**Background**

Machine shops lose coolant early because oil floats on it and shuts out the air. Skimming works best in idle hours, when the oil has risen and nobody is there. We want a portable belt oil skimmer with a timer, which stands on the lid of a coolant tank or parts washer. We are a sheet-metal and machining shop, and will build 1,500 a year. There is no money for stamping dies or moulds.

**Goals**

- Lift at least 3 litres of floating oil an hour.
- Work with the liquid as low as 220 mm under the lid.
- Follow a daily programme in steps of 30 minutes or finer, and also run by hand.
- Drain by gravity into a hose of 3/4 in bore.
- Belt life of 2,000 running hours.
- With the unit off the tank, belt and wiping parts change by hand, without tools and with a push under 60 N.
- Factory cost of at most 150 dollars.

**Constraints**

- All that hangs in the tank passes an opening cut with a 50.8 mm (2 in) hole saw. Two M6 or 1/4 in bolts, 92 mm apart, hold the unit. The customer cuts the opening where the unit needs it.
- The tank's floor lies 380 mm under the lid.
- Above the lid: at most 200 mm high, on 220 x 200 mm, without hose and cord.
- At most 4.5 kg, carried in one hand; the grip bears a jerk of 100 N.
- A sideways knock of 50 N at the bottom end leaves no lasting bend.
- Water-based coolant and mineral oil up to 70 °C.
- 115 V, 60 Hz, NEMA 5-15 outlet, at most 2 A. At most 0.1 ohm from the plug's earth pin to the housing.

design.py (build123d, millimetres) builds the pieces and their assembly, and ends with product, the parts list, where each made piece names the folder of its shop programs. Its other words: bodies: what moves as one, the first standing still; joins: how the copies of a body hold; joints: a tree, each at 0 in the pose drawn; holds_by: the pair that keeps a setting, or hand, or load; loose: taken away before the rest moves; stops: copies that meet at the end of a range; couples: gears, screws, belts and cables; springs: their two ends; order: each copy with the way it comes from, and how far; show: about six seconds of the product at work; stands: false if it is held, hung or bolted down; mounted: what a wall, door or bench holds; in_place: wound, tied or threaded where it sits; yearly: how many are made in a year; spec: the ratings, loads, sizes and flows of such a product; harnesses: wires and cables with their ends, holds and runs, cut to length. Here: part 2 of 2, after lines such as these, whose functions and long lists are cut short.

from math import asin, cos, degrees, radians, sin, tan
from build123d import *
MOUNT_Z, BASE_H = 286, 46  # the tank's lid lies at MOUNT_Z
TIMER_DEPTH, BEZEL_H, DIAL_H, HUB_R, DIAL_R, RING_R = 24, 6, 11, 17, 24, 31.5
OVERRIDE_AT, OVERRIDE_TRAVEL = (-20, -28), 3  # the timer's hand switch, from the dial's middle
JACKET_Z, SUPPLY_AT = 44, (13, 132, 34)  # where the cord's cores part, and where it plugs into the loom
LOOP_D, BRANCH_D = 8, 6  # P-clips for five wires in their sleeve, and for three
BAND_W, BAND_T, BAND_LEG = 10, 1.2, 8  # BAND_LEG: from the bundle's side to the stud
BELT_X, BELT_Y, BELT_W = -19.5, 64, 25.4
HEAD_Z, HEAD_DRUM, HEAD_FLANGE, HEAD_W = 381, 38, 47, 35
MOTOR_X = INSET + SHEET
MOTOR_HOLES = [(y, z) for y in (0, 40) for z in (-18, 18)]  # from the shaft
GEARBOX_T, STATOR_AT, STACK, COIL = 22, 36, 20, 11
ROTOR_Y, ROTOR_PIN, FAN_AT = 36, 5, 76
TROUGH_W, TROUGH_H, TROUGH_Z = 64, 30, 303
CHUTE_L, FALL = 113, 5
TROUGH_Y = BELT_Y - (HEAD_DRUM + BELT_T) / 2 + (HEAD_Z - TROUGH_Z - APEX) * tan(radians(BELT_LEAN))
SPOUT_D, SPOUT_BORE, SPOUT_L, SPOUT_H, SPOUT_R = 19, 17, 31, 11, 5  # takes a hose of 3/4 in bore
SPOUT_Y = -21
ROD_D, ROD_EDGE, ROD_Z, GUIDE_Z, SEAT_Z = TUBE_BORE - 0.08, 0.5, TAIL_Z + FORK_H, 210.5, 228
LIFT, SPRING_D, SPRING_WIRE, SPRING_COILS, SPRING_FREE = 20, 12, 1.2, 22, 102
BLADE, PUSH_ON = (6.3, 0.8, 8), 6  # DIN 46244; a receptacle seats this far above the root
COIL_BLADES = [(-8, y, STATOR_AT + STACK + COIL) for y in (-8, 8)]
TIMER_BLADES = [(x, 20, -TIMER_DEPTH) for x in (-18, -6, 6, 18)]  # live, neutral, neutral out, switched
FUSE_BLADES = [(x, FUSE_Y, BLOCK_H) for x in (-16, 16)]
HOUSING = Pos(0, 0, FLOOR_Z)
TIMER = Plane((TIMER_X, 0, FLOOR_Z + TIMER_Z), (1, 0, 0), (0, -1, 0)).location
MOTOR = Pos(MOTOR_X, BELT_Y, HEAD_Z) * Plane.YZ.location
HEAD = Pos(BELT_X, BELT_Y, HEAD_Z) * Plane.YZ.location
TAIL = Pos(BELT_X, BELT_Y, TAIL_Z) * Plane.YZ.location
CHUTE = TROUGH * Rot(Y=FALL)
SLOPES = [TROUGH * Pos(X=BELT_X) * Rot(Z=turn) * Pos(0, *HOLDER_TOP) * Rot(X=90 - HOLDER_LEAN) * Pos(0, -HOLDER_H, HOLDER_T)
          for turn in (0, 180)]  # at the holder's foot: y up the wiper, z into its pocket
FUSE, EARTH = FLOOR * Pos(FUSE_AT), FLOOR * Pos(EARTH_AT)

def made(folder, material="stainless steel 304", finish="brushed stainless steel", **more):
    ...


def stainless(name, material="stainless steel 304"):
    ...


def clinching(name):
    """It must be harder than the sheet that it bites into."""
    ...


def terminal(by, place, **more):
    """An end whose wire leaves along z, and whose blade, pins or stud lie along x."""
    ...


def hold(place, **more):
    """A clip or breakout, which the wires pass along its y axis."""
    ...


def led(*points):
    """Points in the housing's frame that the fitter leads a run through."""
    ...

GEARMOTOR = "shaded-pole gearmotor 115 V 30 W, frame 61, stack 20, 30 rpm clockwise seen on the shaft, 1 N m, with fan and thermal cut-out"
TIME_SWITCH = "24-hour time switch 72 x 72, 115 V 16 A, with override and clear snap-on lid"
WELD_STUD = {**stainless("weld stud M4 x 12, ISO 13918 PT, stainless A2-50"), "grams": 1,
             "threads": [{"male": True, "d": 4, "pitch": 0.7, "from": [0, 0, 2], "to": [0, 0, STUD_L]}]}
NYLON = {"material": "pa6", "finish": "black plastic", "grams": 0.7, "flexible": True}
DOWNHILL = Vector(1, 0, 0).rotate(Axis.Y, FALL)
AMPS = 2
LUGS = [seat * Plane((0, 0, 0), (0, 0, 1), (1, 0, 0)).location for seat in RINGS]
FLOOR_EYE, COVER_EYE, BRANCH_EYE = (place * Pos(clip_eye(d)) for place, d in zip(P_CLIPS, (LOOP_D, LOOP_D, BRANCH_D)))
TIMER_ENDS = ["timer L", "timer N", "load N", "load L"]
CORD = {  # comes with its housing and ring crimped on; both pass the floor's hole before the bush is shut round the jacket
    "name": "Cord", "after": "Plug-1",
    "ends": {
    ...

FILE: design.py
LOOM = {  # UL 1015 wire, 105 C, with fully insulated receptacles; laid on the bare floor before the motor goes in
    "name": "Loom", "after": "Branch clip-1",
    "ends": {
        "supply": terminal("Mini-Fit 2", HOUSING * Pos(SUPPLY_AT) * Rot(X=180), mates="Cord.supply"),
        **{name: terminal("flag 6.3", FUSE * Pos(at) * Pos(Z=PUSH_ON) * Plane.ZX.location, on="Fuse block-1")
           for name, at in zip(("fuse in", "fuse out"), FUSE_BLADES)},
        **{name: terminal("spade 6.3", MOTOR * Pos(at) * Pos(Z=PUSH_ON), on="Motor coil-1", after="Motor screw-1")
           for name, at in zip(("motor L", "motor N"), COIL_BLADES)},
        **{name: terminal("spade 6.3", TIMER * Pos(at) * Rot(X=180) * Pos(Z=PUSH_ON), on="Timer case-1", keyed="wire colour and length")
           for name, at in zip(TIMER_ENDS, TIMER_BLADES)},
        "chassis": terminal("ring M4", LUGS[2], on="Earth stud-1"),
        "cover": terminal("ring M4", LUGS[1], on="Cover earth stud-1"),
    },
    "holds": {
        "floor clip": hold(FLOOR_EYE, by="Loop clip-1"), "middle": hold(FLOOR_EYE * Pos(Y=BAND_W)), "rear": hold(FLOOR_EYE * Pos(Y=50)),
        "branch clip": hold(BRANCH_EYE, by="Branch clip-1"), "right": hold(BRANCH_EYE * Pos(Y=BAND_W)), "riser": hold(HOUSING * Pos(98, 56, 22) * Rot(X=90)),
        "cover clip": hold(COVER_EYE, by="Loop clip-2"), "top": hold(COVER_EYE * Pos(Y=-BAND_W)),
    },
    "runs": [
        ["supply", 32, "rear", 40, "middle"],
        ["rear", 79, *led((28, 84, 12), (32, 60, 15)), "fuse in"],
        ["chassis", 79, "middle"],
        ["middle", 44, *led((25, 81, 5)), "branch clip", BAND_W, "right", 55, *led((85, 65, 6)), "riser", 21, "motor L"],  # along the floor, clear of the fan
        ["riser", 38, *led((99, 56, 42)), "motor N"],
        ["right", 51, *led((69, 72, 5), (64, 52, 13)), "fuse out"],
        # The service loop, in silicone-coated glass sleeving, lies as an S between timer and motor, and lets the cover rise clear of the chassis
        {"via": ["middle", BAND_W, "floor clip", 185, *led((15, 36, 28), (35, 38, 64), (81, 35, 17)), "cover clip", BAND_W, "top"], "cover": "sleeve"},
        ["top", 55, *led((98, 41, 78)), "cover"],
        ["top", 92, *led((92, 52, 79), (57, 52, 81)), "timer L"],
        ["top", 77, *led((92, 53, 75), (67, 53, 77)), "timer N"],
        ["top", 63, *led((92, 52, 72), (77, 54, 73)), "load N"],
        ["top", 48, *led((89, 52, 68)), "load L"],
    ],
    "wires": [
        ["L", "supply.1", "fuse in.1", "AWG18 600 V black", AMPS],
        ["L fused", "fuse out.1", "timer L.1", "AWG18 600 V black", AMPS],
        ["N", "supply.2", "timer N.1", "AWG18 600 V white", AMPS],
        ["N", "load N.1", "motor N.1", "AWG18 600 V white", AMPS],  # the timer links its two neutral blades
        ["L switched", "load L.1", "motor L.1", "AWG18 600 V red", AMPS],
        ["PE", "chassis.1", "cover.1", "AWG18 600 V green-yellow"],
    ],
}


def copies(name, count):
    return [f"{name}-{k + 1}" for k in range(count)]


product = {
    "name": "Belt oil skimmer with timer",
    "yearly": 1500,
    "pieces": {
        "Chassis": made("chassis"),
        "Cover": made("cover"),
        "Guard": made("guard"),
        "Handle": made("handle", finish="polished stainless steel"),
        "Base": made("base"),
        "Arm plate": made("arm_plate"),
        "Arm tube": made("arm_tube"),
        "Gusset": made("gusset"),
        "Spring": made("spring", "stainless spring steel 301", "stainless steel"),
        "Slide rod": made("slide_rod"),
        "Guide bush": made("guide_bush", "phosphor bronze", "bronze"),
        "Fork": made("fork"),
        "Tail pulley": made("tail_pulley", "acetal (POM)", "white plastic"),
        "Axle": made("axle", "stainless steel 303", "stainless steel"),
        "Head pulley": made("head_pulley", "stainless steel 303", "stainless steel"),
        "Belt": made("belt", "stainless spring steel 301", "polished stainless steel", flexible=True),
        "Pocket": made("pocket"),
        "Pocket end": made("pocket_end"),
        "Gap plate": made("gap_plate"),
        "Chute": made("chute"),
        "Chute end": made("chute_end"),
        "Spout": made("spout"),
        "Wiper holder": made("wiper_holder"),
        "Wiper": made("wiper", "rubber NBR", "white"),
        "Gearbox": {"bought": GEARMOTOR, "material": "zinc", "finish": "zinc", "grams": 290,
                    "threads": [{"male": False, "d": 4, "pitch": 0.7, "from": [*at, 0], "to": [*at, 12]} for at in MOTOR_HOLES]},
        "Motor stator": {"bought": GEARMOTOR, "material": "electrical steel", "finish": "grey steel", "grams": 400},
        "Motor coil": {"bought": GEARMOTOR, "material": "copper wire", "finish": "white tape", "grams": 170},
        "Motor rotor": {"bought": GEARMOTOR, "material": "electrical steel", "finish": "grey steel", "grams": 105},
        "Motor fan": {"bought": GEARMOTOR, "material": "pa6", "finish": "white plastic", "grams": 4},
        "Motor shaft": {"bought": GEARMOTOR, "material": "hardened stainless steel", "finish": "steel", "grams": 20},
        "Shaft seal": {"bought": "V-ring seal VA-007 for an 8 mm shaft, nbr", "material": "rubber NBR", "finish": "black rubber", "grams": 0.2},
        "Timer case": {"bought": TIME_SWITCH, "material": "PC V0", "finish": "black plastic", "grams": 90},
        "Timer ring": {"bought": TIME_SWITCH, "material": "acetal", "finish": "#c0281e plastic", "grams": 6},
        "Timer dial": {"bought": TIME_SWITCH, "material": "acetal", "finish": "#2a2d36 plastic", "grams": 6},
        "Timer switch": {"bought": TIME_SWITCH, "material": "acetal", "finish": "white plastic", "grams": 0.1},
        "Timer lid": {"bought": TIME_SWITCH, "material": "PC", "finish": "clear", "grams": 18},
        "Fuse block": {"bought": "chassis fuse holder 5 x 20, 250 V 10 A, with side lug and 6.3 blades", "material": "pa6", "finish": "black plastic", "grams": 6},
        "Fuse": {"bought": "fuse 5 x 20, T 1 A 250 V", "material": "glass", "finish": "clear", "grams": 1},
        "Loop clip": {"bought": f"nylon P-clip {LOOP_D} mm, 10 wide, M4, black", **NYLON},
        "Branch clip": {"bought": f"nylon P-clip {BRANCH_D} mm, 10 wide, M4, black", **NYLON},
        "Cord bush": {"bought": "snap-in strain relief for a 7.8 mm cord", "material": "pa6", "finish": "black plastic", "grams": 2},
        "Plug": {"bought": "NEMA mains plug 5-15P, 2.44 m cord SJTO 18/3, 10 A", "material": "pvc", "finish": "black plastic", "grams": 27},
        "Toothed washer": {**stainless("toothed lock washer DIN 6797 A, M4"), "grams": 0.2},
        # Handle, guide, set and motor screws go in with threadlocker, which is not drawn
        "Cover nut": clinching("CLINCH M4"),
        "Cover screw": stainless("ISO4017 M4x8"),
        "Guard nut": clinching("CLINCH M4"),
        "Guard screw": {**stainless("knurled thumb screw M4 x 8, DIN 464, stainless"), "grams": 9,
                        "threads": [{"male": True, "d": 4, "pitch": 0.7, "from": [0, 0, -1], "to": [0, 0, -8]}]},
        "Handle screw": stainless("ISO7045 M4x10"),
        "Base stud": clinching("STUD M6x16"),
        "Base nut": stainless("ISO4032 M6"),
        "Guide screw": stainless("ISO7045 M4x12"),
        "Axle washer": stainless("ISO7089 M6"),
        "Axle clip": stainless("DIN6799 5"),
        "Set screw": stainless("ISO4026 M5x12"),
        "Lock nut": clinching("CLINCH M5"),
        "Lock screw": stainless("ISO7045 M5x6"),
        "Motor screw": stainless("ISO7380 M4x10"),
        "Earth stud": clinching("STUD M4x12"),
        "Earth nut": stainless("ISO4032 M4"),
        "Cover earth stud": WELD_STUD,
        "Cover clip stud": WELD_STUD,
        "Clip stud": clinching("STUD M4x12"),
        "Clip washer": stainless("ISO7089 M4"),
        "Clip nut": stainless("ISO10511 M4"),
        "Fuse stud": clinching("STUD M4x12"),
        "Fuse nut": stainless("ISO4032 M4"),
    },
    "bodies": {
        "frame": [],
        "head": ["Motor shaft-1", "Head pulley-1", "Set screw-1", "Shaft seal-1"],
        "slider": ["Slide rod-1", "Fork-1", "Guide bush-1", "Guide screw-1", "Axle-1", *copies("Axle washer", 2), *copies("Axle clip", 2)],
        "tail": ["Tail pulley-1"],
        "fan": ["Motor rotor-1", "Motor fan-1"],
        "dial": ["Timer ring-1", "Timer dial-1"],
        "override": ["Timer switch-1"],
        "lid": ["Timer lid-1"],
    },
    "joins": [  # the wipers need none: their own flex wedges them in the holders, and the belt drags them onto the pockets' floors
        ["Chassis-1", "Base-1", "weld"],  # spot welds
        ["Cover earth stud-1", "Cover-1", "weld"], ["Cover clip stud-1", "Cover-1", "weld"],  # stud welds, by capacitor discharge
        *[[f"Wiper holder-{k}", f"Pocket-{k}", "weld"] for k in (1, 2)],  # this and all further welds: TIG
        *[[f"Pocket-{k}", other, "weld"] for k in (1, 2) for other in (f"Pocket end-{k}", "Chute-1", "Gap plate-1")],
        ["Gap plate-1", "Chute-1", "weld"], ["Chute end-1", "Chute-1", "weld"], ["Spout-1", "Chute end-1", "weld"],
        ["Arm tube-1", "Arm plate-1", "weld"], ["Gusset-1", "Arm plate-1", "weld"], ["Gusset-1", "Arm tube-1", "weld"],
        ["Slide rod-1", "Fork-1", "weld"],
        *[[name, "Chassis-1", "press"] for name in (*copies("Cover nut", 4), *copies("Guard nut", 2), *copies("Clip stud", 2), "Earth stud-1", "Fuse stud-1")],
        *[[name, "Arm plate-1", "press"] for name in copies("Base stud", 2)],
        ["Lock nut-1", "Chute-1", "press"], ["Shaft seal-1", "Motor shaft-1", "press"],
        *[[name, "Axle-1", "snap"] for name in copies("Axle clip", 2)],
        ["Timer case-1", "Cover-1", "snap"], ["Cord bush-1", "Chassis-1", "snap"], ["Fuse-1", "Fuse block-1", "snap"],
    ],
    "joints": [
        {"name": "drive", "type": "hinge", "on": "frame", "moves": "head", "at": HEAD.position, "axis": [1, 0, 0]},
        # With the belt off, the slider drops 45 further, until its bush meets the slot's end; the range is that with the belt on
        {"name": "tension", "type": "slide", "on": "frame", "moves": "slider", "at": [BELT_X, BELT_Y, GUIDE_Z], "axis": [0, 0, 1], "range": [0, LIFT]},
        {"name": "idler", "type": "hinge", "on": "slider", "moves": "tail", "at": TAIL.position, "axis": [1, 0, 0]},
        {"name": "fan", "type": "hinge", "on": "frame", "moves": "fan", "at": [MOTOR_X + STATOR_AT, BELT_Y + ROTOR_Y, HEAD_Z], "axis": [1, 0, 0]},
        {"name": "dial", "type": "hinge", "on": "frame", "moves": "dial", "at": TIMER.position, "axis": [0, 1, 0], "holds_by": ["Timer ring-1", "Timer case-1"]},
        {"name": "override", "type": "slide", "on": "frame", "moves": "override", "at": (TIMER * Pos(*OVERRIDE_AT, BEZEL_H)).position, "axis": [-1, 0, 0],
         "range": [0, OVERRIDE_TRAVEL], "holds_by": ["Timer switch-1", "Timer case-1"]},
        {"name": "lid", "type": "slide", "on": "frame", "moves": "lid", "at": TIMER.position, "axis": [0, -1, 0], "range": [0, 30], "loose": True},
    ],
    "stops": [{"joint": "tension", "at": 0, "between": ["Tail pulley-1", "Belt-1"]},
              {"joint": "tension", "at": LIFT, "between": ["Slide rod-1", "Arm plate-1"]}],
    "couples": [{"follows": "idler", "drive": "drive", "between": ["Tail pulley-1", "Head pulley-1"], "belt": "Belt-1"}],
    "springs": [{"copy": "Spring-1", "from": ["slider", [BELT_X, BELT_Y, SEAT_Z]], "to": ["frame", [BELT_X, BELT_Y, MOUNT_Z]]}],
    "harnesses": [CORD, LOOM],
    "order": [
        {"put": ["Chassis-1"]},
        {"put": ["Cover nut-1", "Cover nut-2"], "from": [0, 1, 0], "travel": 10},
        {"put": ["Cover nut-3", "Cover nut-4"], "from": [0, -1, 0], "travel": 10},
        {"put": copies("Guard nut", 2), "from": [1, 0, 0], "travel": 10},
        {"put": ["Earth stud-1", "Fuse stud-1", *copies("Clip stud", 2)], "from": [0, 0, -1], "travel": 15},
        {"put": ["Base-1"], "from": [0, 0, -1], "travel": 20},  # after the studs that it covers
        {"put": ["Toothed washer-4"], "from": [0, 0, 1], "travel": 15},  # bites into the floor, under the cord's earth ring
        {"put": ["Plug-1"], "from": [0, 0, 1], "travel": 10},
        {"put": ["Cord bush-1"], "from": [0, 0, -1], "travel": 15},
        *[{"put": [name], "from": [0, 0, 1], "travel": 20} for name in (
            "Toothed washer-1", "Earth nut-1", "Fuse block-1", "Fuse nut-1", "Fuse-1",
            "Loop clip-1", "Branch clip-1", "Clip washer-1", "Clip nut-1", "Clip washer-3", "Clip nut-3", "Toothed washer-3", "Earth nut-3")],
        {"put": ["Gearbox-1", "Motor stator-1", "Motor coil-1", "Motor rotor-1", "Motor fan-1", "Motor shaft-1"], "from": [1, 0, 0], "travel": 140},
        {"put": copies("Motor screw", 4), "from": [-1, 0, 0], "travel": 15},
        {"group": "top", "steps": [
            {"put": ["Cover-1"]},
            {"put": ["Cover earth stud-1"], "from": [0, 0, -1], "travel": 15},
            {"put": ["Cover clip stud-1"], "from": [-1, 0, 0], "travel": 15},
            {"put": ["Handle-1"], "from": [0, 0, 1], "travel": 10},
            {"put": copies("Handle screw", 2), "from": [0, 0, -1], "travel": 15},
            {"put": ["Timer case-1", "Timer ring-1", "Timer dial-1", "Timer switch-1", "Timer lid-1"], "from": [0, -1, 0], "travel": 40},
            # Beside the chassis, within reach of the service loop, the cover takes the timer's leads, its earth ring and its clip
            *[{"put": [name], "from": [0, 0, -1], "travel": 15} for name in ("Toothed washer-2", "Earth nut-2")],
            *[{"put": [name], "from": [-1, 0, 0], "travel": 15} for name in ("Loop clip-2", "Clip washer-2", "Clip nut-2")]]},
        {"put": ["@top"], "from": [0, 0, 1], "travel": 100},
        {"put": ["Cover screw-1", "Cover screw-2"], "from": [0, -1, 0], "travel": 12},  # with the timer's lid off, a socket goes on the lower one
        {"put": ["Cover screw-3", "Cover screw-4"], "from": [0, 1, 0], "travel": 12},
        {"group": "arm", "steps": [
            {"put": ["Arm plate-1"]},
            {"put": ["Arm tube-1"], "from": [0, 0, -1], "travel": 10},
            {"put": ["Gusset-1"], "from": [1, 0, -1], "travel": 20},
            {"put": copies("Base stud", 2), "from": [0, 0, -1], "travel": 20}]},
        {"put": ["@arm"], "from": [0, 0, -1], "travel": 25},
        {"put": copies("Base nut", 2), "from": [0, 0, 1], "travel": 15},
        {"group": "lower arm", "steps": [
            {"put": ["Fork-1"]},
            {"put": ["Slide rod-1"], "from": [0, 0, 1], "travel": 10},
            {"put": ["Tail pulley-1"], "from": [0, 0, -1], "travel": 40},
            {"put": ["Axle-1"], "from": [-1, 0, 0], "travel": 55},
            {"put": ["Axle washer-1"], "from": [1, 0, 0], "travel": 10},
            {"put": ["Axle washer-2"], "from": [-1, 0, 0], "travel": 10},
            {"put": copies("Axle clip", 2), "from": [0, -1, 0], "travel": 12},
            {"put": ["Spring-1"], "from": [0, 0, 1], "travel": 45}]},
        {"put": ["@lower arm"], "from": [0, 0, -1], "travel": 140},
        {"put": ["Guide bush-1"], "from": [-1, 0, 0], "travel": 10},
        {"put": ["Guide screw-1"], "from": [-1, 0, 0], "travel": 16},
        {"group": "trough", "steps": [
            {"put": ["Chute-1"]},
            {"put": ["Gap plate-1"], "from": [0, 0, 1], "travel": 30},
            *[step for k in (1, 2) for step in (
                {"group": f"pocket {k}", "steps": [
                    {"put": [f"Pocket-{k}"]},
                    {"put": [f"Wiper holder-{k}"], "from": [0, 0, 1], "travel": 30},
                    {"put": [f"Pocket end-{k}"], "from": [-1, 0, 0], "travel": 10}]},
                {"put": [f"@pocket {k}"], "from": [-1, 0, 0], "travel": 10})],
            {"put": ["Chute end-1"], "from": DOWNHILL, "travel": 10},
            {"put": ["Spout-1"], "from": DOWNHILL, "travel": 10},
            {"put": ["Lock nut-1"], "from": [0, 1, 0], "travel": 10},
            *[{"put": [f"Wiper-{k + 1}"], "from": place.y_axis.direction, "travel": 35} for k, place in enumerate(SLOPES)]]},
        {"put": ["@trough"], "from": -DOWNHILL, "travel": 180},
        {"put": ["Lock screw-1"], "from": [0, -1, 0], "travel": 12},
        {"put": ["Shaft seal-1"], "from": [-1, 0, 0], "travel": 40},
        {"put": ["Head pulley-1"], "from": [-1, 0, 0], "travel": 50},
        {"put": ["Set screw-1"], "from": [0, 1, 0], "travel": 20},
        {"put": ["Belt-1"], "in_place": "threaded"},  # the closed loop is slipped on from the side, with the fork lifted
        {"put": ["Guard-1"], "from": [-1, 0, 0], "travel": 60},
        {"put": copies("Guard screw", 2), "from": [-1, 0, 0], "travel": 15},
    ],
    "show": [{"move": {"tension": LIFT}, "seconds": 0.6}, {"move": {"tension": 0}, "seconds": 0.6},
             {"move": {"lid": 30}, "seconds": 0.4}, {"move": {"dial": 90, "override": OVERRIDE_TRAVEL}, "seconds": 0.7}, {"move": {"lid": 0}, "seconds": 0.4},
             {"move": {"drive": 720, "fan": 7200}, "seconds": 4, "steady": True}],
    "stands": False,
    "mounted": ["Arm plate-1"],  # by two of the tank's bolts, through it and the base's feet
    "spec": {
        "volts": 115, "watts": 85, "size": [194, None, 459], "grams": 3900,
        "mates": [["Cover-1", "cutout 72"], ["Arm plate-1", "holes 92"], ["Spout-1", "hose 19"]],
        "work": [{"drive": "drive", "by": "motor", "out": "idler", "newtons": 30, "rated": 1000}],
        "loads": [{"on": "Handle-1", "newtons": 100, "way": [0, 0, 1]}, *[{"on": "Fork-1", "newtons": 50, "way": way} for way in ([1, 0, 0], [0, 1, 0])]],
        # The oil runs by its own weight in an open trough, and no closed passage
        "flows": [{"of": "oil", "bar": 0, "in": [BELT_X, TROUGH_Y + side * 25, TROUGH_Z + 14],
                   "out": (CHUTE * Pos(CHUTE_L + SPOUT_L - 3, SPOUT_Y, SPOUT_D / 2)).position, "bore": 8} for side in (-1, 1)],
    },
}
